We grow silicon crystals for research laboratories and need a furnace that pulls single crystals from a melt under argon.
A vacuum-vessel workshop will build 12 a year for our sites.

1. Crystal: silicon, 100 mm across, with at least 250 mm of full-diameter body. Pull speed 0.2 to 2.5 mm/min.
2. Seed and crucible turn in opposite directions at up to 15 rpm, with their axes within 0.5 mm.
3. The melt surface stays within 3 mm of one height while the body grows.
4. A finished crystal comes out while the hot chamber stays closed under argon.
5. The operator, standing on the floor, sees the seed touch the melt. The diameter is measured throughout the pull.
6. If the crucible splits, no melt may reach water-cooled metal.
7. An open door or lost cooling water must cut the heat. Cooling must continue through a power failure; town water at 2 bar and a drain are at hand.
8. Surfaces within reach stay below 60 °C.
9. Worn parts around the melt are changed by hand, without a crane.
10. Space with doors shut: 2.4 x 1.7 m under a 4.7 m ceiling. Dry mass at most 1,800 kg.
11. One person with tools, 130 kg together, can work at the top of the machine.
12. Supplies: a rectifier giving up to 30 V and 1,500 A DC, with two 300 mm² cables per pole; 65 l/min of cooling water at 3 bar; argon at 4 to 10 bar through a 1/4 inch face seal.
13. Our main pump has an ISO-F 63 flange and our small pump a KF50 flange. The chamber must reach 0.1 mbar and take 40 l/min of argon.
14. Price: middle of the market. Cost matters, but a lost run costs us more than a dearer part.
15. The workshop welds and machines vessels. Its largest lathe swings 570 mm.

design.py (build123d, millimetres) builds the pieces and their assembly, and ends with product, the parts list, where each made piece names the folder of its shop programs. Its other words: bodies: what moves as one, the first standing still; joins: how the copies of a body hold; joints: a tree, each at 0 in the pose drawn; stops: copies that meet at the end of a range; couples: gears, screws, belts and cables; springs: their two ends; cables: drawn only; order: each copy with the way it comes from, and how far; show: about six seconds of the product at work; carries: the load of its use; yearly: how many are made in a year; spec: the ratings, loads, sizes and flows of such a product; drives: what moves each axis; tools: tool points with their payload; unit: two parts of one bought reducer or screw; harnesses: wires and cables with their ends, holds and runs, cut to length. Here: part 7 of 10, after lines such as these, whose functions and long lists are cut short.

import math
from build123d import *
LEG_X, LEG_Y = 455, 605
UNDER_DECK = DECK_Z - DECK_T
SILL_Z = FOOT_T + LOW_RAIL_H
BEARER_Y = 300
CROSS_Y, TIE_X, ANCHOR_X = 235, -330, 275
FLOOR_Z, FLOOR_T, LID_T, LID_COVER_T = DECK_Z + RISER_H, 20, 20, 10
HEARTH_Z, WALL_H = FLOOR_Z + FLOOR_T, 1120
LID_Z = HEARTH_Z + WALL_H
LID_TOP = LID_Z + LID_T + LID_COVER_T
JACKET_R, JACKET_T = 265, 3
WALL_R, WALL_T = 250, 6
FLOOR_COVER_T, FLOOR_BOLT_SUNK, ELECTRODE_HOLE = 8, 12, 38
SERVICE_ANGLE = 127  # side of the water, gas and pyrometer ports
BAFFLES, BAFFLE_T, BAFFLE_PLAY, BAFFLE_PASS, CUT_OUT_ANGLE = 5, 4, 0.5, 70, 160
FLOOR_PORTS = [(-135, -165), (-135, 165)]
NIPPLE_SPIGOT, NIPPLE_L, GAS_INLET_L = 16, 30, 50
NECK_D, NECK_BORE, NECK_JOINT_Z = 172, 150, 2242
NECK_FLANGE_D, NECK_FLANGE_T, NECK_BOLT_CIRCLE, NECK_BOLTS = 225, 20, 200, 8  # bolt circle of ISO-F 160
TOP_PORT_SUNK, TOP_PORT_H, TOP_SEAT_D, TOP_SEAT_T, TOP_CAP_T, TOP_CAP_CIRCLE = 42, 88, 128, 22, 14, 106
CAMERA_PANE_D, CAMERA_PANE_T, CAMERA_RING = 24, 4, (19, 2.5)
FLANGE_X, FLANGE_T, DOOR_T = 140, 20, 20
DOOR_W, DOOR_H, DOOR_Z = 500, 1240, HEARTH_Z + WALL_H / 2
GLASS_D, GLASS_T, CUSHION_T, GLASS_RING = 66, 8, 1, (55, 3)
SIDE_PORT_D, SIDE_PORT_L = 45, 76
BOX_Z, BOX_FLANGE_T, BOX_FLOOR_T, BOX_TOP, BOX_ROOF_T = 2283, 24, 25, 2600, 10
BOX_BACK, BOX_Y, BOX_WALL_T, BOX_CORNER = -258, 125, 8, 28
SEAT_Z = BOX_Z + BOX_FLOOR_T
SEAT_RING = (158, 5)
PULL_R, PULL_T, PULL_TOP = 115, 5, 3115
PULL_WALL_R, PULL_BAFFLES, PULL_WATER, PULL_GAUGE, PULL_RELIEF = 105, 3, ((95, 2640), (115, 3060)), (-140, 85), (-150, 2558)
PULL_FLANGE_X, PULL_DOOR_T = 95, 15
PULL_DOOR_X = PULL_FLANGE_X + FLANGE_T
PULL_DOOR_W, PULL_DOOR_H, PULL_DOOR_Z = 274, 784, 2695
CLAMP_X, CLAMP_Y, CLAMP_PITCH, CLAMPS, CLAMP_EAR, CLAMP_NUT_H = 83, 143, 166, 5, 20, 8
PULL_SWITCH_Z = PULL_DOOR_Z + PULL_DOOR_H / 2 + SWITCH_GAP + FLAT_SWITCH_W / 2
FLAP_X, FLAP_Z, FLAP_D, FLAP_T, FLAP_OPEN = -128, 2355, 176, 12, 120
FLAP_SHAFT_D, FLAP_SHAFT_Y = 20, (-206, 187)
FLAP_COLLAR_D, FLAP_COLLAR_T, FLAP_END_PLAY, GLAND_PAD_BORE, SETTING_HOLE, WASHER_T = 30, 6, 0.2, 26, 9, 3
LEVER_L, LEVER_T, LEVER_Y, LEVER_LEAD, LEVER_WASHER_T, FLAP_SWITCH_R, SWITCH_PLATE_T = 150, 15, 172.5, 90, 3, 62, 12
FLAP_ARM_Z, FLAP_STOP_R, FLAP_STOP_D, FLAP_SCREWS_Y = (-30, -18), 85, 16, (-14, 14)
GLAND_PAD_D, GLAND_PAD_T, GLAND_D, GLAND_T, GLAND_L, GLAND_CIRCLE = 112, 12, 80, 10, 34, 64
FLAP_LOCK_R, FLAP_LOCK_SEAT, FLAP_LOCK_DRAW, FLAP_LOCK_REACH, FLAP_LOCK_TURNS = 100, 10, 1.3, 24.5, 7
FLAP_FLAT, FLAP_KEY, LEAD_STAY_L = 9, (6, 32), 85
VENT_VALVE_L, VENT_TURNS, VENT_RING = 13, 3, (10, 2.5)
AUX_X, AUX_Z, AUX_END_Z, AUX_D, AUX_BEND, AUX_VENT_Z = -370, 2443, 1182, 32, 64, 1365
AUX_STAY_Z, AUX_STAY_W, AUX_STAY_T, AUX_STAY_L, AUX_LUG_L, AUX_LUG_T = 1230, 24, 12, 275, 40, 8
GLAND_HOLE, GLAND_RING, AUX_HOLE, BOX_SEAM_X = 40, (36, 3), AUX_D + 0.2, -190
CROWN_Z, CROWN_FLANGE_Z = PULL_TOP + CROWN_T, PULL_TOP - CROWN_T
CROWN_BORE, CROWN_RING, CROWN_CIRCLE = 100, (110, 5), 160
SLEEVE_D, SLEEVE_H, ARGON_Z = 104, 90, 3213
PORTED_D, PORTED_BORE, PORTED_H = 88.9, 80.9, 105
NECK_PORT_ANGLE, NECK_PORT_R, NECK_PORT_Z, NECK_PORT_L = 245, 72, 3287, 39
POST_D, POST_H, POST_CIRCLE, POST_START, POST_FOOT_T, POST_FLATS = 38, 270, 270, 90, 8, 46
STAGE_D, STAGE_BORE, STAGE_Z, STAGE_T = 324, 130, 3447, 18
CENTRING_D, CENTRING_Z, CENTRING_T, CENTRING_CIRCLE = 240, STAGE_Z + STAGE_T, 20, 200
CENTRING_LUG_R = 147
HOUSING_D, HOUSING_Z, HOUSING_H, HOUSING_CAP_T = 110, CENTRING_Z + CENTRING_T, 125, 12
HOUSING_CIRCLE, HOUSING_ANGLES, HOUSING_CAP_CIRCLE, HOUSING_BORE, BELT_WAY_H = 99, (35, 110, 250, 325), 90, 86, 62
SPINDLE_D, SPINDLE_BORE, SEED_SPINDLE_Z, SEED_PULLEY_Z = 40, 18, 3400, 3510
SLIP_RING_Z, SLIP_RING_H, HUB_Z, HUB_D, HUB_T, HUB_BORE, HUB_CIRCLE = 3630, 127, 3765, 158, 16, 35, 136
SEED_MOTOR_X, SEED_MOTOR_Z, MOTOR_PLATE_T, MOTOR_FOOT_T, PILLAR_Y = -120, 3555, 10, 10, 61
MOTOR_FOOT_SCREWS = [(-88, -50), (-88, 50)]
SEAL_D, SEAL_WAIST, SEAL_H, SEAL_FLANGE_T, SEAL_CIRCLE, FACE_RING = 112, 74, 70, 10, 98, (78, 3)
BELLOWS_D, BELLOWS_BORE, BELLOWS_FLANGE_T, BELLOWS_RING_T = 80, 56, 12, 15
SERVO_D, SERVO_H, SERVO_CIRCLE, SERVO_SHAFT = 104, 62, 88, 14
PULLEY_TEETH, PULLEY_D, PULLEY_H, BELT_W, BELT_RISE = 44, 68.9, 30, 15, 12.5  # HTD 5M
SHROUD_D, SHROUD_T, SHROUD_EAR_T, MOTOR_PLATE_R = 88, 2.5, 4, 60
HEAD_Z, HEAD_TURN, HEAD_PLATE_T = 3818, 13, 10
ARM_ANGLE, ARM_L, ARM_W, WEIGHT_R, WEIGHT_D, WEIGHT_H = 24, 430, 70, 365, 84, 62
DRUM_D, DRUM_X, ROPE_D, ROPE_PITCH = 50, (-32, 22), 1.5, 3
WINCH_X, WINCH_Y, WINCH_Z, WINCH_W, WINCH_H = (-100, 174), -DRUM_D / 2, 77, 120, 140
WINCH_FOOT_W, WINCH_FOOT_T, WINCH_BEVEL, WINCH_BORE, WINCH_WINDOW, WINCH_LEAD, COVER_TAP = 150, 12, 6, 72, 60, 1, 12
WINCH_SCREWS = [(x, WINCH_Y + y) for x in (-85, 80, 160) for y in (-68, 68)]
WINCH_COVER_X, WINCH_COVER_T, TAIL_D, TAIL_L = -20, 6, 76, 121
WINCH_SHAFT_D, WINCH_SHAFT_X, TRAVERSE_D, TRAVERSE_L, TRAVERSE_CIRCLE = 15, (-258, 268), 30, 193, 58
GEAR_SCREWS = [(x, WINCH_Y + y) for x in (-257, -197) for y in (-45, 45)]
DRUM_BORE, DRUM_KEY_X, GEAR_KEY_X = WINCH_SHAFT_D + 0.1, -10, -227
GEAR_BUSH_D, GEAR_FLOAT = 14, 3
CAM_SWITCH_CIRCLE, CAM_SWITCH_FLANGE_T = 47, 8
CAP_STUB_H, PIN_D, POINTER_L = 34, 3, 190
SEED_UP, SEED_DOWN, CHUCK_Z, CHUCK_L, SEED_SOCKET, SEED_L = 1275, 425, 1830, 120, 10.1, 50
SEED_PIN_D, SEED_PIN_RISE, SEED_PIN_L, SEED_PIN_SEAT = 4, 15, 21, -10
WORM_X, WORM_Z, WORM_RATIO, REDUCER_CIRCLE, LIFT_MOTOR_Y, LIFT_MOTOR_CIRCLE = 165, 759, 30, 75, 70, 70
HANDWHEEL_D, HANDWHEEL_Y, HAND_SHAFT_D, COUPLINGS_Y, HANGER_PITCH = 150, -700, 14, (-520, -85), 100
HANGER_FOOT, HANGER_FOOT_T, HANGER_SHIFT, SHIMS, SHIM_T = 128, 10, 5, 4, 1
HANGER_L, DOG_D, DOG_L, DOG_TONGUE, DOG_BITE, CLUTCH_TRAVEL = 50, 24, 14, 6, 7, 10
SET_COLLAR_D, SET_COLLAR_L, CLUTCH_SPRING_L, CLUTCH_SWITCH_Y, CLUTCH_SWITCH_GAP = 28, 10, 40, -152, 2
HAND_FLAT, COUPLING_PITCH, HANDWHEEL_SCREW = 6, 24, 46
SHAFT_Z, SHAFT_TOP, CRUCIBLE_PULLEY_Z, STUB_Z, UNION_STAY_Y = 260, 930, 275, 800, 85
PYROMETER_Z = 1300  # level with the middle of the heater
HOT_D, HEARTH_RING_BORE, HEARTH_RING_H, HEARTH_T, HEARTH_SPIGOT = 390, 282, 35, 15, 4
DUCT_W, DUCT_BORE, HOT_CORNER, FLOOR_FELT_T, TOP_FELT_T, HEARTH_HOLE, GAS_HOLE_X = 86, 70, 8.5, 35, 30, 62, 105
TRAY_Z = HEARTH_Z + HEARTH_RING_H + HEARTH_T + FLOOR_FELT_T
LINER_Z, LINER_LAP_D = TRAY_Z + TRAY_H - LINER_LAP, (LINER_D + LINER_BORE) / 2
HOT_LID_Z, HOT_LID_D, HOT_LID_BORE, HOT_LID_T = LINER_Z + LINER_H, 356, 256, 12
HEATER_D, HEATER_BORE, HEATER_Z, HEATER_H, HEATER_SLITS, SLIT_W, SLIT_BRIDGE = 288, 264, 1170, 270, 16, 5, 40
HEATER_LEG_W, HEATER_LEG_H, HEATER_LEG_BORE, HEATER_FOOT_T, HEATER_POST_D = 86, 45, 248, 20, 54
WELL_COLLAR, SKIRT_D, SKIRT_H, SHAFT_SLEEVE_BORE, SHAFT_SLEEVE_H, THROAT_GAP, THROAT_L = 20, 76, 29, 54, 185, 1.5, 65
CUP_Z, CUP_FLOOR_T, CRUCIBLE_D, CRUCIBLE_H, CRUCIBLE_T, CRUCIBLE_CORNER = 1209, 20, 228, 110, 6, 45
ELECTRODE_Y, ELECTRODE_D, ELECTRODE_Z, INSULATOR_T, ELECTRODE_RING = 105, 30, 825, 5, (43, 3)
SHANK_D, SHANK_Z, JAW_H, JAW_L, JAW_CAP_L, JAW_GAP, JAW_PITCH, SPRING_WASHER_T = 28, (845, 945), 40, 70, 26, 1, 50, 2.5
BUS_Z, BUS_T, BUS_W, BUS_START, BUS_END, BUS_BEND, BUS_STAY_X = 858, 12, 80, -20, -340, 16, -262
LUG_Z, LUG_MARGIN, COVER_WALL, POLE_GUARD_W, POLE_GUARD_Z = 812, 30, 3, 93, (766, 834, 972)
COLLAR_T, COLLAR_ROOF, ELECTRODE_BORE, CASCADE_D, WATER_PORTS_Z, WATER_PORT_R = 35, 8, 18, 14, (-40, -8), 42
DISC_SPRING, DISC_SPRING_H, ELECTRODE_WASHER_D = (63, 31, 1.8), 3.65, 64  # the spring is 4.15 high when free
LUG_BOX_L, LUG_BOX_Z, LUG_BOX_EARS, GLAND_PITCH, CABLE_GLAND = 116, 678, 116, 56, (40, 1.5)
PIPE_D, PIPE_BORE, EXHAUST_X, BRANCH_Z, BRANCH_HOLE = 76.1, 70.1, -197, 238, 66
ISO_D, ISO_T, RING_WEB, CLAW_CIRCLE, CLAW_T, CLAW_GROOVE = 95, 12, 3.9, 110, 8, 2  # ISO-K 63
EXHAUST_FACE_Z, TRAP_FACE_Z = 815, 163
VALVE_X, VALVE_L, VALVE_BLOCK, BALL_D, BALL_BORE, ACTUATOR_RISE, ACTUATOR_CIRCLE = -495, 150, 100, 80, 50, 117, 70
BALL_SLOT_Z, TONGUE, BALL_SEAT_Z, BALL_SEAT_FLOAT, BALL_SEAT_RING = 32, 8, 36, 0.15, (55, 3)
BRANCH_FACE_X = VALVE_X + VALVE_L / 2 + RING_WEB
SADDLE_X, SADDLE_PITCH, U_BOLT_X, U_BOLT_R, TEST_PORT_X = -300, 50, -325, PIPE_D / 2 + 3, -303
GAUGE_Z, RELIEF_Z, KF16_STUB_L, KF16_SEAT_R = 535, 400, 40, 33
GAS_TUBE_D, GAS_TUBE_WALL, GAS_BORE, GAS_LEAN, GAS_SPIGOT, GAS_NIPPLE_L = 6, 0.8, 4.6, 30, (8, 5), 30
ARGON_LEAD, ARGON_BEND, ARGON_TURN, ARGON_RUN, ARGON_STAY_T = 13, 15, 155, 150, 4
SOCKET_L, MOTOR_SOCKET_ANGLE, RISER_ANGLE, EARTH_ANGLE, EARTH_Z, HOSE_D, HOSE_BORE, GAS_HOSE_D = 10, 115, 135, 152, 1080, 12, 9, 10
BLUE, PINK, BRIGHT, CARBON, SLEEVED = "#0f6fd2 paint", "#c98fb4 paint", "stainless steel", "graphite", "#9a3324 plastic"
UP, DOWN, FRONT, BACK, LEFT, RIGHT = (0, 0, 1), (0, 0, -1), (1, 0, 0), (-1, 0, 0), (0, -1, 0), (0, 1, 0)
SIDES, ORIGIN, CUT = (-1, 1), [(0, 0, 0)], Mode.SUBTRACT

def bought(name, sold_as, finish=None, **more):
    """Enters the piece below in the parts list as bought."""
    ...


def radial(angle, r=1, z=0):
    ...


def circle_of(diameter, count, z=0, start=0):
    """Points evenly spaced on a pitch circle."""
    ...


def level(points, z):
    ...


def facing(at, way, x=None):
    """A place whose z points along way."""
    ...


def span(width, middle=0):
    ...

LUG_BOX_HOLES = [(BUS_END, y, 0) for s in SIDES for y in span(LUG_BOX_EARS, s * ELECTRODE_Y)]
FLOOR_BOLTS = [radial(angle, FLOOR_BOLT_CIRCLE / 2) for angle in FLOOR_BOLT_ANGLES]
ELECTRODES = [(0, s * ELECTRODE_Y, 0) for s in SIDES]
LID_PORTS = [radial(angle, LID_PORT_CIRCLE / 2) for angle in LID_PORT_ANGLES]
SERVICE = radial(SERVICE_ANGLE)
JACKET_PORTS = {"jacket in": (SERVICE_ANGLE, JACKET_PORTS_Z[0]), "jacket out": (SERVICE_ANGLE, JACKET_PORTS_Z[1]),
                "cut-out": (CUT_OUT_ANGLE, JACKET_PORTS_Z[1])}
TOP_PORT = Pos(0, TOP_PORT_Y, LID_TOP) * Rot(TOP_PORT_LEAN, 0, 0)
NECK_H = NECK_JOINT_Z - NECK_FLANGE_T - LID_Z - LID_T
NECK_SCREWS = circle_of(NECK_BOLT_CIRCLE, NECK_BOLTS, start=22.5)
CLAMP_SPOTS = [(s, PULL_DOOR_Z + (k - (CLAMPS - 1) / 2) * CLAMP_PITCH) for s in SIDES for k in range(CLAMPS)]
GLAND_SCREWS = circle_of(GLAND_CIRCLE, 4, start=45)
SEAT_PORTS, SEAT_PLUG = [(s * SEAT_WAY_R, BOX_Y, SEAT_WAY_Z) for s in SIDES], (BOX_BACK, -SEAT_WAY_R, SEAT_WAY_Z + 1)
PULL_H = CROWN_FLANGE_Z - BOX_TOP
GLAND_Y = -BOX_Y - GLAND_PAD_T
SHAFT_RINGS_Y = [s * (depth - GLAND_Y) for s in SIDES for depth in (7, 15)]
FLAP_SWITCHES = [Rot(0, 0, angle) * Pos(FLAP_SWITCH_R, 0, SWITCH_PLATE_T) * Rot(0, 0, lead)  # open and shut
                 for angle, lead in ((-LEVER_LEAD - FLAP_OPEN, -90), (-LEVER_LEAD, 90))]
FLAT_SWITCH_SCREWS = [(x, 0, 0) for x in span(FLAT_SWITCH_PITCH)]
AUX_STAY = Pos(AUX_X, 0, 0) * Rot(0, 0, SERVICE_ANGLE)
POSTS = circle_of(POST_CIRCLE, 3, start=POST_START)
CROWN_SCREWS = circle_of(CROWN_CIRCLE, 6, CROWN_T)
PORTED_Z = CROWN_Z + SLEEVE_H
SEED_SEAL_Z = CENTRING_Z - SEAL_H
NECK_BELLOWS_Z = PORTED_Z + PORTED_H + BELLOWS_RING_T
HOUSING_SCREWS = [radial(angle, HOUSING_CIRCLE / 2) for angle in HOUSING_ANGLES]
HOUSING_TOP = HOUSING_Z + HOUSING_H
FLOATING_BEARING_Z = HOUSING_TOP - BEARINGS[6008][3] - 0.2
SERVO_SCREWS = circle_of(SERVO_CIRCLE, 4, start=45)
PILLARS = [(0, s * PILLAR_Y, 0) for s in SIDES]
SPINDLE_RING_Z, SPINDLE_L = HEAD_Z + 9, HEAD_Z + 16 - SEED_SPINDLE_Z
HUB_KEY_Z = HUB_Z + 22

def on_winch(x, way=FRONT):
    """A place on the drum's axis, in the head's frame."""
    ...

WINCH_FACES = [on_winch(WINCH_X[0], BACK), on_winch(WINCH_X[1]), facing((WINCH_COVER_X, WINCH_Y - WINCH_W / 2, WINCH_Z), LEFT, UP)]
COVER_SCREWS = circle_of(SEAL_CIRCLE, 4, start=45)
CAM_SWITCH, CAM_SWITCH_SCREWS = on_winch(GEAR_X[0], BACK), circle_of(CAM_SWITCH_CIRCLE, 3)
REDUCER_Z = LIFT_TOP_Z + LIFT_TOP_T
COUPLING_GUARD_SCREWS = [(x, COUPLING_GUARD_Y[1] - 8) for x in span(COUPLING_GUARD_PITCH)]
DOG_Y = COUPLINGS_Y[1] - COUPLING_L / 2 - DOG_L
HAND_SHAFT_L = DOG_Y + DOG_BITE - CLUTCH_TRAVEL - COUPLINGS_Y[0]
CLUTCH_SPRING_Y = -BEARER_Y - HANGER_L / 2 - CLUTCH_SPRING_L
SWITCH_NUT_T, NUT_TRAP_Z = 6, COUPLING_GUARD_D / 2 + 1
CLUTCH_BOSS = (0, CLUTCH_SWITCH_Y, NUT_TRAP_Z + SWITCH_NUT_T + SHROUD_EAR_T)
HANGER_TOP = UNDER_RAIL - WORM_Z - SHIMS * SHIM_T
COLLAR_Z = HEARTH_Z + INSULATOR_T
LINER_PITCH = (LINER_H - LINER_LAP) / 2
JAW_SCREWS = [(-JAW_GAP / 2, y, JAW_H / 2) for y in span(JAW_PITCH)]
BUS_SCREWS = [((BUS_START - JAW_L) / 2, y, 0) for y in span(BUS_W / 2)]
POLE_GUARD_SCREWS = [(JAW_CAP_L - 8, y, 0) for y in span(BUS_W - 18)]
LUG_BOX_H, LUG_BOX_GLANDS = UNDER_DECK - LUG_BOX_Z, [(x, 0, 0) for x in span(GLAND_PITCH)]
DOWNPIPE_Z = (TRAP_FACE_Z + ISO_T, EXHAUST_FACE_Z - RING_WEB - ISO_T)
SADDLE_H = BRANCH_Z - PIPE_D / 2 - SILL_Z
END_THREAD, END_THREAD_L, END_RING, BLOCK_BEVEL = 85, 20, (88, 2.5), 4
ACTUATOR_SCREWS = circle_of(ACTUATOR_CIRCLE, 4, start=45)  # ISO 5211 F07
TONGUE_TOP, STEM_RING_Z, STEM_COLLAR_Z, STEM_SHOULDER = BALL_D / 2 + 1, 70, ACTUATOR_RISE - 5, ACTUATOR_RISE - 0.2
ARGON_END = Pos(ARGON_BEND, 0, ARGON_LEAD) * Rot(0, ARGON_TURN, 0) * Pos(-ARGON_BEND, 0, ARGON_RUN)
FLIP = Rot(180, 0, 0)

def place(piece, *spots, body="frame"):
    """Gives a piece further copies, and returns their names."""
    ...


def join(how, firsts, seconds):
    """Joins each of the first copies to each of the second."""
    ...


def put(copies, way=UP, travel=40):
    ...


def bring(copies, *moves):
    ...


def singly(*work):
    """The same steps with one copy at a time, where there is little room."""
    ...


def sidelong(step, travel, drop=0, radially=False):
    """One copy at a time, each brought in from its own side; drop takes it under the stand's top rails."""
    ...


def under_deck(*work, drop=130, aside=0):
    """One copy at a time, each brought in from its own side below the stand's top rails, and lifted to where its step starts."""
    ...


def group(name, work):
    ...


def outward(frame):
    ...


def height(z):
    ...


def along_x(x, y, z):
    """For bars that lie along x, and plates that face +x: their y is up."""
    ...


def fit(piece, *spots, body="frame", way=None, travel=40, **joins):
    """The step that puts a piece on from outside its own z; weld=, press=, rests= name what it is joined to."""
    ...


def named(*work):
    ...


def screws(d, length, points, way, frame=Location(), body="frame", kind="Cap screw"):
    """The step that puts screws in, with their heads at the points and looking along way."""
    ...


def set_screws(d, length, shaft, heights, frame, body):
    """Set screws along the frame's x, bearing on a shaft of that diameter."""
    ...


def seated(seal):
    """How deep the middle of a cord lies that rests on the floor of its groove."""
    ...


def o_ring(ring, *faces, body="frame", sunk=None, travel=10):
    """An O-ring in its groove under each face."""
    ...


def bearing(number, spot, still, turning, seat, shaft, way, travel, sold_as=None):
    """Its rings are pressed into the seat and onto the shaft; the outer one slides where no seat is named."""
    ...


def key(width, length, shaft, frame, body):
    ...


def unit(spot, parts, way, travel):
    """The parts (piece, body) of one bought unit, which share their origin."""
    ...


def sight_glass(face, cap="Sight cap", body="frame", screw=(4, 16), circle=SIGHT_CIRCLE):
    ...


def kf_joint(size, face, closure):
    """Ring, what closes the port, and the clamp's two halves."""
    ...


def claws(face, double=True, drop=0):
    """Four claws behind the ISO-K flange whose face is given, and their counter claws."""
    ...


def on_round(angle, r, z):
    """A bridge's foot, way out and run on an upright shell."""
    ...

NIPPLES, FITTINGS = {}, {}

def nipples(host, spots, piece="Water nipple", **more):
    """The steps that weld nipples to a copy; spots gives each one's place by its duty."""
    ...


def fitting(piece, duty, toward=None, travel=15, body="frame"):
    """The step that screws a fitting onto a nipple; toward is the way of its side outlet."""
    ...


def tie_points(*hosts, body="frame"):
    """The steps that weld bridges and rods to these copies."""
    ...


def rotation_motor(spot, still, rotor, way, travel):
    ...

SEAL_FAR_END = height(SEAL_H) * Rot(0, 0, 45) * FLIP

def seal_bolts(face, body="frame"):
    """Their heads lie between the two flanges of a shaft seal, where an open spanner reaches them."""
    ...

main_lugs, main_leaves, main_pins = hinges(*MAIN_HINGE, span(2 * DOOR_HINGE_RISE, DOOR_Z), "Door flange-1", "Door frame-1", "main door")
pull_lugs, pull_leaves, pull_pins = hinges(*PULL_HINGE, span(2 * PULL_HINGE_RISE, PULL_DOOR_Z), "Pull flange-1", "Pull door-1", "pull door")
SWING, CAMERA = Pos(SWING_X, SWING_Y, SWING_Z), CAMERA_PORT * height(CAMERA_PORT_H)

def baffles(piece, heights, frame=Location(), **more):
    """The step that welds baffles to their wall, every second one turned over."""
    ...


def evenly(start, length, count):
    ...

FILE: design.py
def build_chamber():
    floor, lid, flange = ["Chamber floor-1"], ["Chamber lid-1"], ["Door flange-1"]
    port_face, camera_pane = TOP_PORT * height(TOP_PORT_H + TOP_SEAT_T), CAMERA * height(-CUSHION_T - CAMERA_PANE_T)
    pyrometer = facing(radial(SERVICE_ANGLE, WALL_R - WALL_T - 2 + SIDE_PORT_L, PYROMETER_Z), SERVICE, UP)
    weldment = [  # TIG; the inner wall is tested for leaks before the jacket covers it
        fit("Chamber floor", height(FLOOR_Z)), fit("Chamber wall", height(HEARTH_Z), weld=floor),
        fit("Door flange", along_x(FLANGE_X, 0, DOOR_Z), weld=floor + ["Chamber wall-1"]),
        baffles("Jacket baffle", evenly(HEARTH_Z, WALL_H, BAFFLES), way=UP, travel=WALL_H, weld=["Chamber wall-1"]),
        fit("Chamber jacket", height(HEARTH_Z), travel=WALL_H + 80, weld=floor + flange),
        fit("Chamber lid", height(LID_Z), travel=70, weld=flange + ["Chamber wall-1", "Chamber jacket-1"]),
        fit("Neck", height(LID_Z + LID_T), weld=lid), fit("Lid cover", height(LID_Z + LID_T), travel=90, weld=lid + ["Neck-1"]),
        *nipples("Neck-1", {"neck argon": facing(*on_round(SERVICE_ANGLE, NECK_D / 2, LID_Z + LID_T + NECK_H / 2))}, "Gas nipple"),
        fit("Neck flange", height(NECK_JOINT_Z - NECK_FLANGE_T), weld=["Neck-1"]),
        fit("Top port tube", TOP_PORT * height(-TOP_PORT_SUNK), travel=60, weld=lid + ["Lid cover-1"]),
        fit("Top port seat", port_face, weld=["Top port tube-1"]),
        fit("Camera port", CAMERA, travel=50, weld=lid + ["Lid cover-1"]),
        fit("Side port", pyrometer, weld=["Chamber wall-1", "Chamber jacket-1"]),
        fit("Floor cover", height(FLOOR_Z - FLOOR_COVER_T), way=DOWN, travel=50, weld=floor),
        *nipples("Floor cover-1", {duty: facing(p, DOWN) for duty, p in zip(("floor in", "floor out"), level(FLOOR_PORTS, FLOOR_Z - FLOOR_COVER_T))}),
        *nipples("Chamber jacket-1", {duty: facing(*on_round(angle, JACKET_R, z)) for duty, (angle, z) in JACKET_PORTS.items()}),
        *nipples("Lid cover-1", {duty: Pos(*p) for duty, p in zip(("lid out", "lid in"), level(LID_PORTS, LID_TOP))}),
        fit("Shaft stub", height(STUB_Z + BELLOWS_FLANGE_T / 2), way=DOWN, travel=80, weld=floor),
        fit("Stub flange", height(STUB_Z), way=DOWN, weld=["Shaft stub-1"]),
        fit("Exhaust stub", Pos(EXHAUST_X, 0, EXHAUST_FACE_Z + ISO_T), way=DOWN, weld=floor),
        fit("Pipe flange", Pos(EXHAUST_X, 0, EXHAUST_FACE_Z) * FLIP, weld=["Exhaust stub-1"]),
        main_lugs, fit("Swing fork", SWING, way=LEFT, weld=flange), *tie_points("Chamber jacket-1", *flange),
        fit("Earth stud", facing(*on_round(EARTH_ANGLE, JACKET_R, EARTH_Z)), weld=["Chamber jacket-1"])]
    return [group("chamber", weldment), put(["@chamber"], UP, 220),
            *sidelong(screws(12, 30, level(FLOOR_BOLTS, HEARTH_Z - FLOOR_BOLT_SUNK), UP), 45),
            *[fitting("Hose fitting", duty) for duty in ("floor in", "floor out")],
            *sight_glass(port_face, "Top port cap", screw=(6, 16), circle=TOP_CAP_CIRCLE), *sight_glass(pyrometer, "Pyrometer cap"),
            fit("Pyrometer", pyrometer * height(20)),
            o_ring(CAMERA_RING, camera_pane), fit("Camera pane", camera_pane, travel=10),
            fit("Camera cushion", CAMERA * height(-CUSHION_T), travel=10)]


def through_door(piece, z, lift, body="frame", **joins):
    """A piece of the hot zone, which comes through the door and is let down."""
    return bring(named(fit(piece, height(z), body=body, **joins)), (0, 0, lift), (600, 0, 0))


def pair(z, x=0):
    """A place at each pole of the heater."""
    return [Pos(x, y, z) for _, y, _ in ELECTRODES]


def sprung_screws(points, way, frame):
    """M10 screws on spring washers, which keep a copper joint tight as it warms and cools."""
    seats = [frame * facing(p, way) for p in points]
    return [fit("Spring washer", *seats, travel=10), screws(10, 45, [(seat * height(SPRING_WASHER_T)).position for seat in seats], way)]


def build_heater_supply():
    work = [o_ring(ELECTRODE_RING, *pair(HEARTH_Z)), fit("Electrode bush", *pair(HEARTH_Z)), o_ring(ELECTRODE_RING, *pair(COLLAR_Z)),
            fit("Electrode", *pair(COLLAR_Z), travel=200),
            *singly(fit("Electrode washer", *pair(FLOOR_Z - INSULATOR_T), way=DOWN, travel=190),
                    fit("Disc spring", *[spot * FLIP for spot in pair(FLOOR_Z - INSULATOR_T)], travel=185),
                    fit("Ring nut M30", *[spot * FLIP for spot in pair(FLOOR_Z - INSULATOR_T - DISC_SPRING_H)], travel=185),
                    fit("Bus insulator", *[spot * Rot(0, 0, 30) for spot in pair(BUS_Z + BUS_T, BUS_STAY_X)], way=DOWN, travel=120))]
    for k, (bar, box) in enumerate(zip(pair(BUS_Z), pair(LUG_BOX_Z, BUS_END)), 1):
        jaw, glands = bar * height(BUS_T), [box * Pos(*p) * Rot(0, 0, 30) for p in LUG_BOX_GLANDS]
        out = Vector(0, box.position.Y, 0).normalized()
        work += [*under_deck(fit("Electrode jaw", jaw, way=BACK, travel=20), fit("Jaw cap", jaw, way=FRONT, travel=20),
                             *sprung_screws([(JAW_CAP_L, y, z) for _, y, z in JAW_SCREWS], FRONT, jaw)),
                 *under_deck(fit("Bus bar", bar, way=DOWN), *sprung_screws(BUS_SCREWS, DOWN, bar), screws(8, 20, [(BUS_STAY_X, 0, 0)], DOWN, bar)),
                 bring(place("Electrode water head", bar * height(ELECTRODE_Z - BUS_Z) * Rot(0, 0, 90)), (0, 0, -250), out * 700),
                 group(f"lug box {k}", [fit("Lug box", box), fit("Power gland", *glands, way=DOWN),
                                        fit("Power gland nut", *[gland * height(2 * COVER_WALL) for gland in glands], travel=LUG_BOX_H)]),
                 bring([f"@lug box {k}"], (0, 0, -150), out * 200, (0, 0, -180), out * 500)]
    washers = level(LUG_BOX_HOLES, UNDER_DECK - 2 * COVER_WALL - WASHER_T)
    return work + under_deck(fit("Large washer", *[Pos(*p) for p in washers], way=DOWN, travel=20), screws(6, 20, washers, DOWN), drop=280)


def build_pole_guards():
    """They go on last, when the electrodes' hoses have been made up and tried for leaks."""
    work = []
    for bar in pair(BUS_Z):
        way = (0, 0, -270), (0, math.copysign(140, bar.position.Y), 0), (700, 0, 0)
        seats = [bar * facing(p, DOWN) for p in level(POLE_GUARD_SCREWS, BUS_T - SHROUD_EAR_T)]
        work += [bring(place("Pole guard", bar), *way), bring(place("Nylon screw", *seats), *way)]
    return work


def build_hot_zone():
    shield = HOT_LID_Z + HOT_LID_T
    return [
        through_door("Hearth ring", HEARTH_Z, 80, rests=["Chamber floor-1"]),
        through_door("Shaft sleeve", HEARTH_Z, 50, rests=["Chamber floor-1"]),
        through_door("Hearth plate", HEARTH_Z + HEARTH_RING_H, SHAFT_SLEEVE_H, rests=["Hearth ring-1"]),
        through_door("Floor insulation", TRAY_Z - FLOOR_FELT_T, SHAFT_SLEEVE_H, rests=["Hearth plate-1"]),
        through_door("Spill tray", TRAY_Z, SHAFT_SLEEVE_H, rests=["Floor insulation-1"]),
        *[bring(named(fit("Hearth sleeve", Pos(x, 0, LINER_Z), rests=["Spill tray-1"])), (0, 0, 160), (700, 0, 0)) for x in span(2 * GAS_HOLE_X)],
        fit("Heater post", *pair(COLLAR_Z + COLLAR_T), travel=150),
        *[fit("Post sleeve", spot, travel=160, rests=[f"Electrode bush-{k}"]) for k, spot in enumerate(pair(COLLAR_Z), 1)],
        through_door("Heater", HEATER_Z, 20), fit("Heater bolt", *pair(HEATER_Z + HEATER_FOOT_T), travel=330),
        through_door("Pedestal", SHAFT_TOP, 530, "crucible"), through_door("Crucible cup", CUP_Z, 260, "crucible"),
        through_door("Crucible", CUP_Z + CUP_FLOOR_T, 240, "crucible", rests=["Crucible cup-1"]),
        through_door("Liner", LINER_Z, 300, rests=["Spill tray-1"]), through_door("Liner", LINER_Z + LINER_PITCH, 180, rests=["Liner-1"]),
        through_door("Side insulation", TRAY_Z, 400, rests=["Floor insulation-1"]),
        through_door("Hot zone lid", HOT_LID_Z, 20, rests=["Liner-2"]),
        through_door("Heat shield", shield, 140, rests=["Hot zone lid-1"]),
        through_door("Top insulation", HOT_LID_Z, 20, rests=["Side insulation-1"])]


VALVE = Pos(VALVE_X, 0, BRANCH_Z)
TEST_PORT = facing((TEST_PORT_X, 0, BRANCH_Z + KF16_SEAT_R + KF16_STUB_L), UP, RIGHT)
GAUGE_PORT, RELIEF_PORT = (facing((EXHAUST_X, KF16_SEAT_R + KF16_STUB_L, z), RIGHT, UP) for z in (GAUGE_Z, RELIEF_Z))

def build_vacuum_line():
    inlet, trap = Pos(EXHAUST_X, 0, EXHAUST_FACE_Z - RING_WEB), Pos(EXHAUST_X, 0, TRAP_FACE_Z) * FLIP
    outlet, blank, pipe = facing((BRANCH_FACE_X, 0, BRANCH_Z), BACK, UP), trap * height(RING_WEB) * FLIP, ["Downpipe-1"]
    weldment = [fit("Downpipe", Pos(EXHAUST_X, 0, DOWNPIPE_Z[0])), fit("Branch pipe", facing((EXHAUST_X, 0, BRANCH_Z), BACK, UP), weld=pipe),
                fit("Pipe flange", inlet, weld=pipe), fit("Pipe flange", trap, weld=pipe), fit("Pipe flange", outlet, weld=["Branch pipe-1"]),
                fit("KF16 stub", GAUGE_PORT, RELIEF_PORT, weld=pipe), fit("KF16 stub", TEST_PORT, weld=["Branch pipe-1"])]
    valve = [fit("Valve block", VALVE), fit("Valve neck", VALVE, weld=["Valve block-1"]), fit("Valve ball", VALVE, body="ball", way=FRONT, travel=100)]
    for name, way in (("inlet end", FRONT), ("outlet end", BACK)):
        end, inward = VALVE * facing((0, 0, 0), way, UP), tuple(-Vector(way))
        valve += [group(name, [fit("Valve end", end), o_ring(BALL_SEAT_RING, end * height(BALL_SEAT_Z) * FLIP), fit("Valve seat", end, way=inward),
                               o_ring(END_RING, end * height(VALVE_BLOCK / 2) * FLIP, travel=40)]), put(["@" + name], way)]
    stem = [fit("Valve stem", VALVE, body="ball"), o_ring((16, 2.5), VALVE * height(STEM_RING_Z) * FLIP, body="ball", sunk=0, travel=50)]
    valve += [group("stem", stem), put(["@stem"], UP, 100),
              unit(VALVE * height(ACTUATOR_RISE), [("Valve actuator case", "frame"), ("Valve actuator output", "ball")], UP, 30),
              *singly(screws(8, 20, level(ACTUATOR_SCREWS, ACTUATOR_RISE - 10), DOWN, VALVE))]
    bought("Nut M6", "ISO4032 M6", BRIGHT)
    return [
        group("downpipe", weldment + [fit("ISO63 ring", inlet)]), bring(["@downpipe"], (0, 0, -14), (0, -450, 0), (100, 0, 0), (0, -400, 0)),
        *claws(inlet, drop=100),
        fit("Pipe saddle", Pos(SADDLE_X, 0, SILL_Z), way=LEFT, travel=150), screws(5, 12, [(TIE_X, y, SILL_Z + 4) for y in span(SADDLE_PITCH)], UP),
        fit("U-bolt", Pos(U_BOLT_X, 0, BRANCH_Z), travel=110),
        fit("Nut M6", *[Pos(U_BOLT_X, s * U_BOLT_R, SILL_Z + SADDLE_H - 4) * FLIP for s in SIDES], travel=22),
        fit("ISO63 ring", trap, travel=8), fit("Trap blank", blank, way=DOWN, travel=8), *claws(blank),
        fit("ISO63 ring", outlet, travel=8), group("valve", valve), put(["@valve"], BACK, 300), *claws(outlet, double=False),
        *kf_joint(16, GAUGE_PORT, "Vacuum gauge"), *kf_joint(16, RELIEF_PORT, "Relief valve"), *kf_joint(16, TEST_PORT, "KF16 blank")]


def build_handwheel():
    on_shaft = lambda y, x=DOWN: facing((WORM_X, y, WORM_Z), RIGHT, x)
    body, guard, inner, outer = "handwheel", Pos(WORM_X, 0, WORM_Z), on_shaft(COUPLINGS_Y[1], FRONT), on_shaft(COUPLINGS_Y[0])

    def hanger(name, y):
        bracket = fit("Shaft hanger", guard * Pos(0, y, 0))
        shims = [fit("Hanger shim", guard * Pos(0, y, HANGER_TOP + k * SHIM_T), travel=10) for k in range(SHIMS)]
        return group(name, [bracket, fit("Hanger bush", on_shaft(y - HANGER_L / 2), travel=60, press=named(bracket)), *shims])

    def hanger_screws(y):
        seats = [(x, y, WORM_Z + HANGER_TOP - HANGER_FOOT_T - WASHER_T) for x in span(HANGER_PITCH, WORM_X)]
        return [fit("Large washer", *[Pos(*seat) for seat in seats], way=DOWN), screws(6, 30, seats, DOWN)]

    def collar(y):
        return [fit("Set collar", on_shaft(y), body=body, way=LEFT, travel=HAND_SHAFT_L),
                set_screws(4, 6, HAND_SHAFT_D, [SET_COLLAR_L / 2], on_shaft(y), body)]

    shaft = [fit("Hand shaft", outer, body=body), *collar(CLUTCH_SWITCH_Y - 1), fit("Coupling guard", guard, way=LEFT, travel=480),
             *collar(HANGER_L / 2 - BEARER_Y), hanger("inner hanger", -BEARER_Y), put(["@inner hanger"], LEFT, HAND_SHAFT_L),
             fit("Clutch spring", on_shaft(CLUTCH_SPRING_Y), way=LEFT, travel=HAND_SHAFT_L), *collar(CLUTCH_SPRING_Y - SET_COLLAR_L)]
    return [
        fit("Slip coupling", inner, body="worm", way=LEFT), fit("Clutch dog", on_shaft(DOG_Y, FRONT), body="worm", way=LEFT),
        set_screws(6, 10, 2 * HAND_FLAT, span(COUPLING_PITCH), inner, "worm"),
        group("hand shaft", shaft), put(["@hand shaft"], LEFT, 700), *hanger_screws(-BEARER_Y),
        screws(5, 12, level(COUPLING_GUARD_SCREWS, REDUCER_Z - WORM_Z + SHROUD_EAR_T), UP, guard),
        *under_deck(fit("Switch nut", guard * Pos(0, CLUTCH_SWITCH_Y, NUT_TRAP_Z) * Rot(0, 0, 30), way=LEFT, travel=50),
                    fit("Limit switch", guard * Pos(0, CLUTCH_SWITCH_Y, SET_COLLAR_D / 2 + CLUTCH_SWITCH_GAP), travel=25),
                    fit("Switch nut", guard * Pos(*CLUTCH_BOSS), travel=45), aside=100),
        fit("Coupling", outer, body=body, way=LEFT),
        hanger("outer hanger", -LEG_Y), put(["@outer hanger"], DOWN), *hanger_screws(-LEG_Y),
        fit("Handwheel shaft", on_shaft(HANDWHEEL_Y + 12), body=body, way=LEFT, travel=130),
        fit("Handwheel", on_shaft(HANDWHEEL_Y), body=body, way=LEFT, travel=60),
        set_screws(6, 10, 2 * HAND_FLAT, [HANDWHEEL_SCREW], on_shaft(HANDWHEEL_Y), body),
        set_screws(6, 10, 2 * HAND_FLAT, span(COUPLING_PITCH), outer, body)]


FLAP = Pos(FLAP_X, 0, FLAP_Z) * Rot(0, -FLAP_OPEN, 0)
FLAP_AXLE = FLAP * facing((0, 0, 0), RIGHT, FRONT)
LEVER = FLAP_AXLE * height(LEVER_Y) * Rot(0, 0, -LEVER_LEAD)
FLAP_LOCK = LEVER * Pos(FLAP_LOCK_R, 0, -FLAP_LOCK_REACH)
VENT_PORT = facing((AUX_X, -10 - KF16_STUB_L, AUX_VENT_Z), LEFT, DOWN)
VENT = VENT_PORT * height(RING_WEB + VENT_VALVE_L)
NECK_TURN = Rot(0, 0, NECK_PORT_ANGLE + 90)
ARGON = NECK_TURN * facing((0, -SLEEVE_D / 2, ARGON_Z), LEFT, BACK)
PULL_GAUGE_PORT = facing((*PULL_GAUGE, BOX_TOP - BOX_ROOF_T + KF16_STUB_L), UP, radial(-30))
PULL_RELIEF_PORT = facing((PULL_RELIEF[0], BOX_Y - BOX_WALL_T + KF16_STUB_L, PULL_RELIEF[1]), RIGHT, BACK)
CLAMP_PIVOTS = [facing((CLAMP_X, s * CLAMP_Y, z), (0, 0, -s), FRONT) for s, z in CLAMP_SPOTS]


def build_pull_chamber():
    floor, wall, side, roof, flange = ["Valve box floor-1"], ["Valve box wall-1"], ["Valve box side-1"], ["Valve box roof-1"], ["Pull flange-1"]
    gland = facing((FLAP_X, GLAND_Y, FLAP_Z), LEFT, FRONT)
    ports = [NECK_TURN * facing((0, s * NECK_PORT_R, NECK_PORT_Z), (0, s, 0), UP) for s in SIDES]
    far_gland, tube = facing((FLAP_X, -GLAND_Y, FLAP_Z), RIGHT, FRONT), ARGON * height(GAS_INLET_L)
    tube_end = facing((tube * ARGON_END).position, outward(tube * ARGON_END), Vector(UP).cross(Vector(outward(tube * ARGON_END)))) * height(GAS_SPIGOT[1])
    weldment = [  # TIG
        fit("Valve box floor", height(BOX_Z)), fit("Valve box neck", height(NECK_JOINT_Z + BOX_FLANGE_T), way=DOWN, weld=floor),
        fit("Valve box flange", height(NECK_JOINT_Z), way=DOWN, weld=["Valve box neck-1"]), fit("Valve box wall", height(SEAT_Z), weld=floor),
        fit("Valve box side", facing((0, BOX_Y, SEAT_Z), LEFT, FRONT), way=RIGHT, weld=floor + wall),
        fit("Water plug", height(BOX_Z) * facing(SEAT_PLUG, BACK), weld=floor),
        *nipples(*floor, {duty: height(BOX_Z) * facing(p, RIGHT) for duty, p in zip(("seat in", "seat out"), SEAT_PORTS)}, "Seat nipple"),
        fit("Gland pad", gland * height(-GLAND_PAD_T), weld=wall), fit("Gland pad", far_gland * height(-GLAND_PAD_T), weld=side),
        fit("Flap stop", FLAP * facing((FLAP_STOP_R, BOX_WALL_T - BOX_Y, FLAP_ARM_Z[1] + FLAP_STOP_D / 2), RIGHT), way=UP, travel=200, weld=wall + side),
        fit("Valve box roof", height(BOX_TOP - BOX_ROOF_T), weld=wall + side), fit("Pull wall", height(BOX_TOP), weld=roof),
        fit("Pull flange", along_x(PULL_FLANGE_X, 0, PULL_DOOR_Z), weld=floor + wall + side + roof + ["Pull wall-1"]),
        baffles("Pull baffle", evenly(BOX_TOP, PULL_H, PULL_BAFFLES), way=BACK, travel=220, weld=["Pull wall-1"]),
        fit("Crown flange", height(CROWN_FLANGE_Z), weld=flange + ["Pull wall-1"]),
        fit("Pull shell", height(BOX_TOP), way=BACK, travel=220, weld=roof + flange + ["Crown flange-1"]),
        *nipples("Pull shell-1", {duty: facing(*on_round(angle, PULL_R, z)) for duty, (angle, z) in zip(("pull in", "pull out"), PULL_WATER)}),
        pull_lugs, fit("Clamp fork", *CLAMP_PIVOTS, way=BACK, weld=flange),
        fit("Pump pipe", Pos(AUX_X, 0, AUX_Z), way=BACK, weld=wall), fit("Pump pipe flange", Pos(AUX_X, 0, AUX_END_Z) * FLIP, weld=["Pump pipe-1"]),
        fit("KF16 stub", VENT_PORT, weld=["Pump pipe-1"]), fit("KF16 stub", PULL_GAUGE_PORT, weld=roof), fit("KF16 stub", PULL_RELIEF_PORT, weld=side),
        fit("Pipe lug", AUX_STAY * height(AUX_STAY_Z), way=SERVICE, weld=["Pump pipe-1"]), *tie_points("Pull shell-1", "Crown flange-1", *side)]
    crown = [  # TIG; the bellows by micro-plasma, edge to edge with the lips
        fit("Crown plate", height(PULL_TOP)), fit("Gas sleeve", NECK_TURN * height(CROWN_Z), weld=["Crown plate-1"]),
        fit("Gas inlet", ARGON, weld=["Gas sleeve-1"]), fit("Argon stay", tube_end * height(-ARGON_STAY_T), way=UP, weld=["Crown plate-1"]),
        *nipples("Argon stay-1", {"top argon": tube_end}, "Gas nipple"), fit("Argon tube", tube, way=UP, weld=["Gas inlet-1", NIPPLES["top argon"]]),
        fit("Ported tube", NECK_TURN * height(PORTED_Z), weld=["Gas sleeve-1"]), *[fit("Neck port", port, weld=["Ported tube-1"]) for port in ports],
        fit("Bellows ring", height(PORTED_Z + PORTED_H), weld=["Ported tube-1"]), fit("Neck bellows", height(NECK_BELLOWS_Z), weld=["Bellows ring-1"]),
        fit("Bellows flange", height(SEED_SEAL_Z), weld=["Neck bellows-1"]), *tie_points("Crown plate-1")]
    disc = FLAP * Pos(-FLAP_X, 0, 0)
    flap = [fit("Flap disc", disc * height(SEAT_Z - FLAP_Z), body="flap"), fit("Flap arm", FLAP, body="flap"),
            fit("E-clip", disc * height(FLAP_ARM_Z[1] + 0.3) * Rot(0, 0, 180), body="flap", way=tuple(FLAP.x_axis.direction))]
    rings = [o_ring((16, 2.5), FLAP_AXLE * height(y) * Rot(180 * (y < 0), 0, 0), body="flap", sunk=0, travel=80) for y in SHAFT_RINGS_Y]
    spindle = [fit("Flap shaft", FLAP_AXLE, body="flap"), *rings[:2], key(*FLAP_KEY, FLAP_SHAFT_D, FLAP_AXLE * Rot(0, 0, -90), "flap")]
    plate = far_gland * height(GLAND_T)
    switches = [("Edge switch", along_x(PULL_DOOR_X, 0, PULL_SWITCH_Z)), *[("Flat switch", plate * spot) for spot in FLAP_SWITCHES]]
    return [
        o_ring(SEAT_RING, height(NECK_JOINT_Z)), group("pull chamber", weldment), put(["@pull chamber"], UP, 60),
        *sidelong(screws(10, 25, level(NECK_SCREWS, NECK_JOINT_Z - 10), DOWN), 36, radially=True),
        o_ring(CROWN_RING, height(PULL_TOP)), group("crown", crown), put(["@crown"]),
        *sidelong(screws(8, 20, level(CROWN_SCREWS, CROWN_Z - 10), UP), 35, radially=True),
        o_ring(SEAT_RING, height(SEAT_Z), sunk=seated(SEAT_RING)),
        group("flap", flap), bring(["@flap"], (8, 0, 8), (400, 0, 0)), group("flap shaft", spindle), put(["@flap shaft"], LEFT, 340),
        set_screws(8, 16, 2 * FLAP_FLAT, FLAP_SCREWS_Y, FLAP_AXLE * Rot(0, 0, 90), "flap"),
        o_ring(GLAND_RING, gland, travel=80), fit("Flap gland", gland, travel=80), screws(6, 20, level(GLAND_SCREWS, GLAND_T), UP, gland),
        *[step for port in ports for step in sight_glass(port, "Neck port cap")],
        *kf_joint(16, VENT_PORT, "Vent valve"), o_ring(VENT_RING, VENT), fit("Vent screw", VENT, body="vent screw", travel=15),
        *rings[2:], o_ring(GLAND_RING, far_gland, travel=60), fit("Flap gland", far_gland, travel=60), fit("Switch plate", plate, travel=50),
        fit("Large washer", *[plate * Pos(*p) for p in level(GLAND_SCREWS, SWITCH_PLATE_T)]),
        screws(6, 35, level(GLAND_SCREWS, SWITCH_PLATE_T + WASHER_T), UP, plate),
        *[step for piece, spot in switches for step in (fit(piece, spot), screws(4, 16, level(FLAT_SWITCH_SCREWS, 8), UP, spot))],
        fit("Flap lever", LEVER, body="flap"), fit("Lever washer", LEVER * height(LEVER_T), body="flap"),
        screws(6, 16, [(0, 0, LEVER_T + LEVER_WASHER_T)], UP, LEVER, "flap"), fit("Lever grip", LEVER * Pos(LEVER_L, 0, LEVER_T), body="flap"),
        fit("Flap lock screw", FLAP_LOCK, body="flap lock"),
        *kf_joint(16, PULL_GAUGE_PORT, "Vacuum gauge"), *kf_joint(16, PULL_RELIEF_PORT, "Relief valve")]


TURNED = Rot(0, 0, HEAD_TURN)
HEAD = height(HEAD_Z) * TURNED
WINCH = HEAD * on_winch(0)
HEAD_CAP = HEAD * height(WINCH_H + CAP_STUB_H)


def build_seed_rotation():
    on_posts = lambda z: [Pos(x, y, z) for x, y, _ in POSTS]
    lugs = [Rot(0, 0, 120 * k) * Pos(CENTRING_LUG_R, 0, CENTRING_Z) for k in range(3)]
    pulley_spot, slip_ring = height(SEED_PULLEY_Z), height(SLIP_RING_Z) * Rot(0, 0, SERVICE_ANGLE)
    axis, seal, hub = Pos(SEED_MOTOR_X, 0, 0), height(CENTRING_Z) * FLIP, height(HUB_Z) * TURNED
    motor = [fit("Motor plate", axis * height(SEED_MOTOR_Z - MOTOR_PLATE_T)), rotation_motor(axis * height(SEED_MOTOR_Z), "frame", "seed rotor", UP, 60),
             screws(5, 12, level(SERVO_SCREWS, SEED_MOTOR_Z - 4.5), DOWN, axis),
             fit("Motor pulley", axis * pulley_spot, body="seed rotor", way=DOWN),
             set_screws(6, 20, SERVO_SHAFT - 2, [5], axis * pulley_spot, "seed rotor")]
    rotation = [
        fit("Centring plate", height(CENTRING_Z)),
        bearing(6008, height(HOUSING_Z - 15), "frame", "head", None, "Seed spindle-1", UP, 30),
        fit("Seed spindle", height(SEED_SPINDLE_Z) * TURNED, body="head", travel=100),
        fit("Spindle pulley", pulley_spot, body="head", travel=340), set_screws(6, 10, SPINDLE_D, [5], pulley_spot, "head"),
        fit("Spindle spacer", pulley_spot * height(PULLEY_H), body="head", travel=310),
        fit("Motor foot", axis * height(HOUSING_Z)), screws(6, 20, level(MOTOR_FOOT_SCREWS, HOUSING_Z + MOTOR_FOOT_T), UP),
        fit("Motor pillar", *[axis * Pos(x, y, HOUSING_Z + MOTOR_FOOT_T) for x, y, _ in PILLARS]),
        group("seed motor", motor), put(["@seed motor"], UP, 60), screws(6, 20, level(PILLARS, SEED_MOTOR_Z), UP, axis),
        {"put": place("Seed belt", pulley_spot * height(BELT_RISE) * Rot(0, 0, 180)), "in_place": "wound"},  # pinned in place
        fit("Seed housing", height(HOUSING_Z), travel=360), screws(6, 30, level(HOUSING_SCREWS, CENTRING_Z + 7), DOWN),
        fit("Seed belt guard", axis * height(HOUSING_Z + MOTOR_FOOT_T), way=BACK, travel=150),
        screws(5, 12, [(-MOTOR_PLATE_R - SHROUD_EAR_T, 0, SEED_MOTOR_Z - MOTOR_PLATE_T / 2)], BACK, axis),
        bearing(6008, height(FLOATING_BEARING_Z), "frame", "head", None, "Seed spindle-1", UP, 250),
        fit("Housing cap", height(HOUSING_TOP), travel=240), screws(5, 20, circle_of(HOUSING_CAP_CIRCLE, 4, HOUSING_TOP + 6.5), UP),
        unit(slip_ring, [("Slip ring case", "frame"), ("Slip ring rotor", "head")], UP, 240),
        screws(5, 12, [radial(SERVICE_ANGLE, HOUSING_D / 2 + 3, HOUSING_TOP + HOUSING_CAP_T / 2)], SERVICE),
        set_screws(4, 6, SPINDLE_D, [SLIP_RING_H + 4], slip_ring * Rot(0, 0, 90), "head"),
        unit(seal, [("Shaft seal case", "frame"), ("Shaft seal sleeve", "head")], DOWN, 80),
        *seal_bolts(seal),
        key(6, 32, HUB_BORE, height(HUB_KEY_Z) * TURNED, "head"), fit("Head hub", hub, body="head", travel=80),
        set_screws(6, 10, HUB_BORE, [14], hub * Rot(0, 0, 180), "head"),
        o_ring((31, 2.5), height(SPINDLE_RING_Z), body="head", sunk=0, travel=20),
        fit("Rope guide", height(SEED_SPINDLE_Z + SPINDLE_L), body="head", press=["Seed spindle-1"])]
    join("press", ["Shaft seal sleeve-2"], ["Seed spindle-1"])  # it grips the spindle by its two O-rings
    stage = [fit("Stage plate", height(STAGE_Z)), fit("Centring lug", *lugs, weld=["Stage plate-1"]), *tie_points("Stage plate-1")]
    return [
        fit("Post", *on_posts(CROWN_Z), travel=25), fit("Post lock nut", *on_posts(CROWN_Z + POST_H)), fit("Levelling screw", *on_posts(STAGE_Z), travel=60),
        group("stage", stage), put(["@stage"]), screws(8, 20, level(POSTS, STAGE_Z + 9), UP), o_ring(FACE_RING, height(SEED_SEAL_Z), travel=100),
        group("seed rotation", rotation), put(["@seed rotation"], UP, 110),
        *seal_bolts(seal * SEAL_FAR_END),
        screws(8, 35, circle_of(CENTRING_CIRCLE, 3, HOUSING_Z), UP),
        *[set_screws(8, 40, CENTRING_D, [CENTRING_Z + CENTRING_T / 2], Rot(0, 0, 120 * k), "frame") for k in range(3)]]


def build_head():
    drive_end, tail_end, window = (HEAD * face for face in WINCH_FACES)
    to_drive, to_tail = outward(drive_end), outward(tail_end)
    nut = tail_end * height(-3)
    drum = [fit("Drum", WINCH, body="drum"), fit("Traverse screw", WINCH * height(DRUM_X[1]), body="drum", weld=["Drum-1"]),
            fit("Drum bush", WINCH, body="drum", way=to_drive, travel=60, press=["Drum-1"])]
    shaft = [  # the bearing is pressed on by its inner ring, flush with the shaft's end
        fit("Winch shaft", WINCH, body="winch shaft"),
        bearing(6002, WINCH * height(WINCH_SHAFT_X[1] - 9), "head", "winch shaft", "Tail cover-1", "Winch shaft-1", to_tail, 20,
                sold_as="stainless ball bearing 6002-2Z with PFPE vacuum grease")]
    over_shaft = WINCH_SHAFT_X[1] - WINCH_SHAFT_X[0]
    cartridge = [  # the cover stands on its closed end, and a sleeve over the shaft presses the outer ring home: no force passes the balls
        fit("Tail cover", tail_end, body="head"), group("winch shaft", shaft), put(["@winch shaft"], to_drive, TAIL_L),
        fit("Traverse nut", nut, body="head", way=to_drive, travel=over_shaft), screws(4, 16, circle_of(TRAVERSE_CIRCLE, 3, -6), DOWN, nut, "head"),
        key(5, 56, WINCH_SHAFT_D, WINCH * height(DRUM_KEY_X), "winch shaft"), group("drum", drum), put(["@drum"], to_drive, over_shaft)]
    winch = [
        fit("Winch box", HEAD, body="head"), fit("Cap stub", HEAD_CAP, body="head", weld=["Winch box-1"]),
        *[o_ring(FACE_RING, face, body="head") for face in (drive_end, tail_end, window)],
        group("drum cartridge", cartridge), put(["@drum cartridge"], to_tail, 460), screws(5, 20, level(COVER_SCREWS, SEAL_FLANGE_T), UP, tail_end, "head"),
        unit(drive_end, [("Winch seal case", "head"), ("Winch seal sleeve", "winch shaft")], to_drive, 180),
        screws(5, 20, level(COVER_SCREWS, SEAL_FLANGE_T), UP, drive_end, "head"), set_screws(6, 10, WINCH_SHAFT_D, [70], drive_end, "winch shaft"),
        key(5, 56, WINCH_SHAFT_D, WINCH * height(GEAR_KEY_X), "winch shaft"), fit("Winch cover", window, body="head"),
        screws(5, 16, level(COVER_SCREWS, WINCH_COVER_T), UP, window, "head", "Countersunk screw")]
    switch, clamp = HEAD * CAM_SWITCH, HEAD_CAP * height(RING_WEB / 2)
    side, under = HEAD.y_axis.direction, -HEAD_PLATE_T - GEAR_FLOAT
    mounts = lambda z: [HEAD * Pos(x, y, z) for x, y in GEAR_SCREWS]
    head = [
        fit("Head plate", HEAD * height(-HEAD_PLATE_T), body="head"), fit("Mount rubber", *mounts(0), body="head"),
        fit("Mount rubber", *[mount * FLIP for mount in mounts(-HEAD_PLATE_T)], body="head"),
        fit("Mount sleeve", *mounts(under), body="head"), group("winch", winch), put(["@winch"]),
        screws(6, 20, level(WINCH_SCREWS, WINCH_FOOT_T), UP, HEAD, "head"),
        put(place("Winch motor case", HEAD, body="head") + place("Winch motor output", WINCH, body="winch shaft"), to_drive, 100),
        unit(switch, [("Cam switch case", "head"), ("Cam switch spindle", "winch shaft")], to_drive, 20),
        screws(4, 16, level(CAM_SWITCH_SCREWS, CAM_SWITCH_FLANGE_T), UP, switch, "head"),
        fit("Large washer", *mounts(under - WASHER_T), body="head", way=DOWN), screws(6, 30, level(GEAR_SCREWS, under - WASHER_T), DOWN, HEAD, "head"),
        fit("Balance weight", HEAD * Pos(*radial(ARM_ANGLE, WEIGHT_R)), body="head"),
        screws(10, 25, [radial(ARM_ANGLE, WEIGHT_R, -HEAD_PLATE_T)], DOWN, HEAD, "head"),
        fit("KF50 ring", HEAD_CAP, body="head"), fit("Head cap", HEAD_CAP * height(RING_WEB) * FLIP, body="head", way=UP),
        fit("KF50 clamp", clamp * FLIP, body="head", way=tuple(-side), travel=60, clamp=["Head cap-1"]),
        fit("KF50 clamp jaw", clamp, body="head", way=tuple(side), travel=60),
        fit("Pointer", HEAD_CAP * height(RING_WEB + 6), body="head", press=["Head cap-1"])]
    chuck = height(CHUCK_Z)
    seed = [fit("Seed chuck", chuck, body="seed"), fit("Crystal", chuck, body="seed", way=DOWN),
            fit("Seed pin", chuck * facing((0, SEED_PIN_SEAT, SEED_PIN_RISE), LEFT), body="seed")]
    return [group("head", head), put(["@head"], UP, 60),
            *sidelong(screws(8, 25, circle_of(HUB_CIRCLE, 4, -HEAD_PLATE_T - HUB_T), DOWN, HEAD, "head"), 27),
            group("seed", seed), bring(["@seed"], (0, 0, 140), (600, 0, 0))]
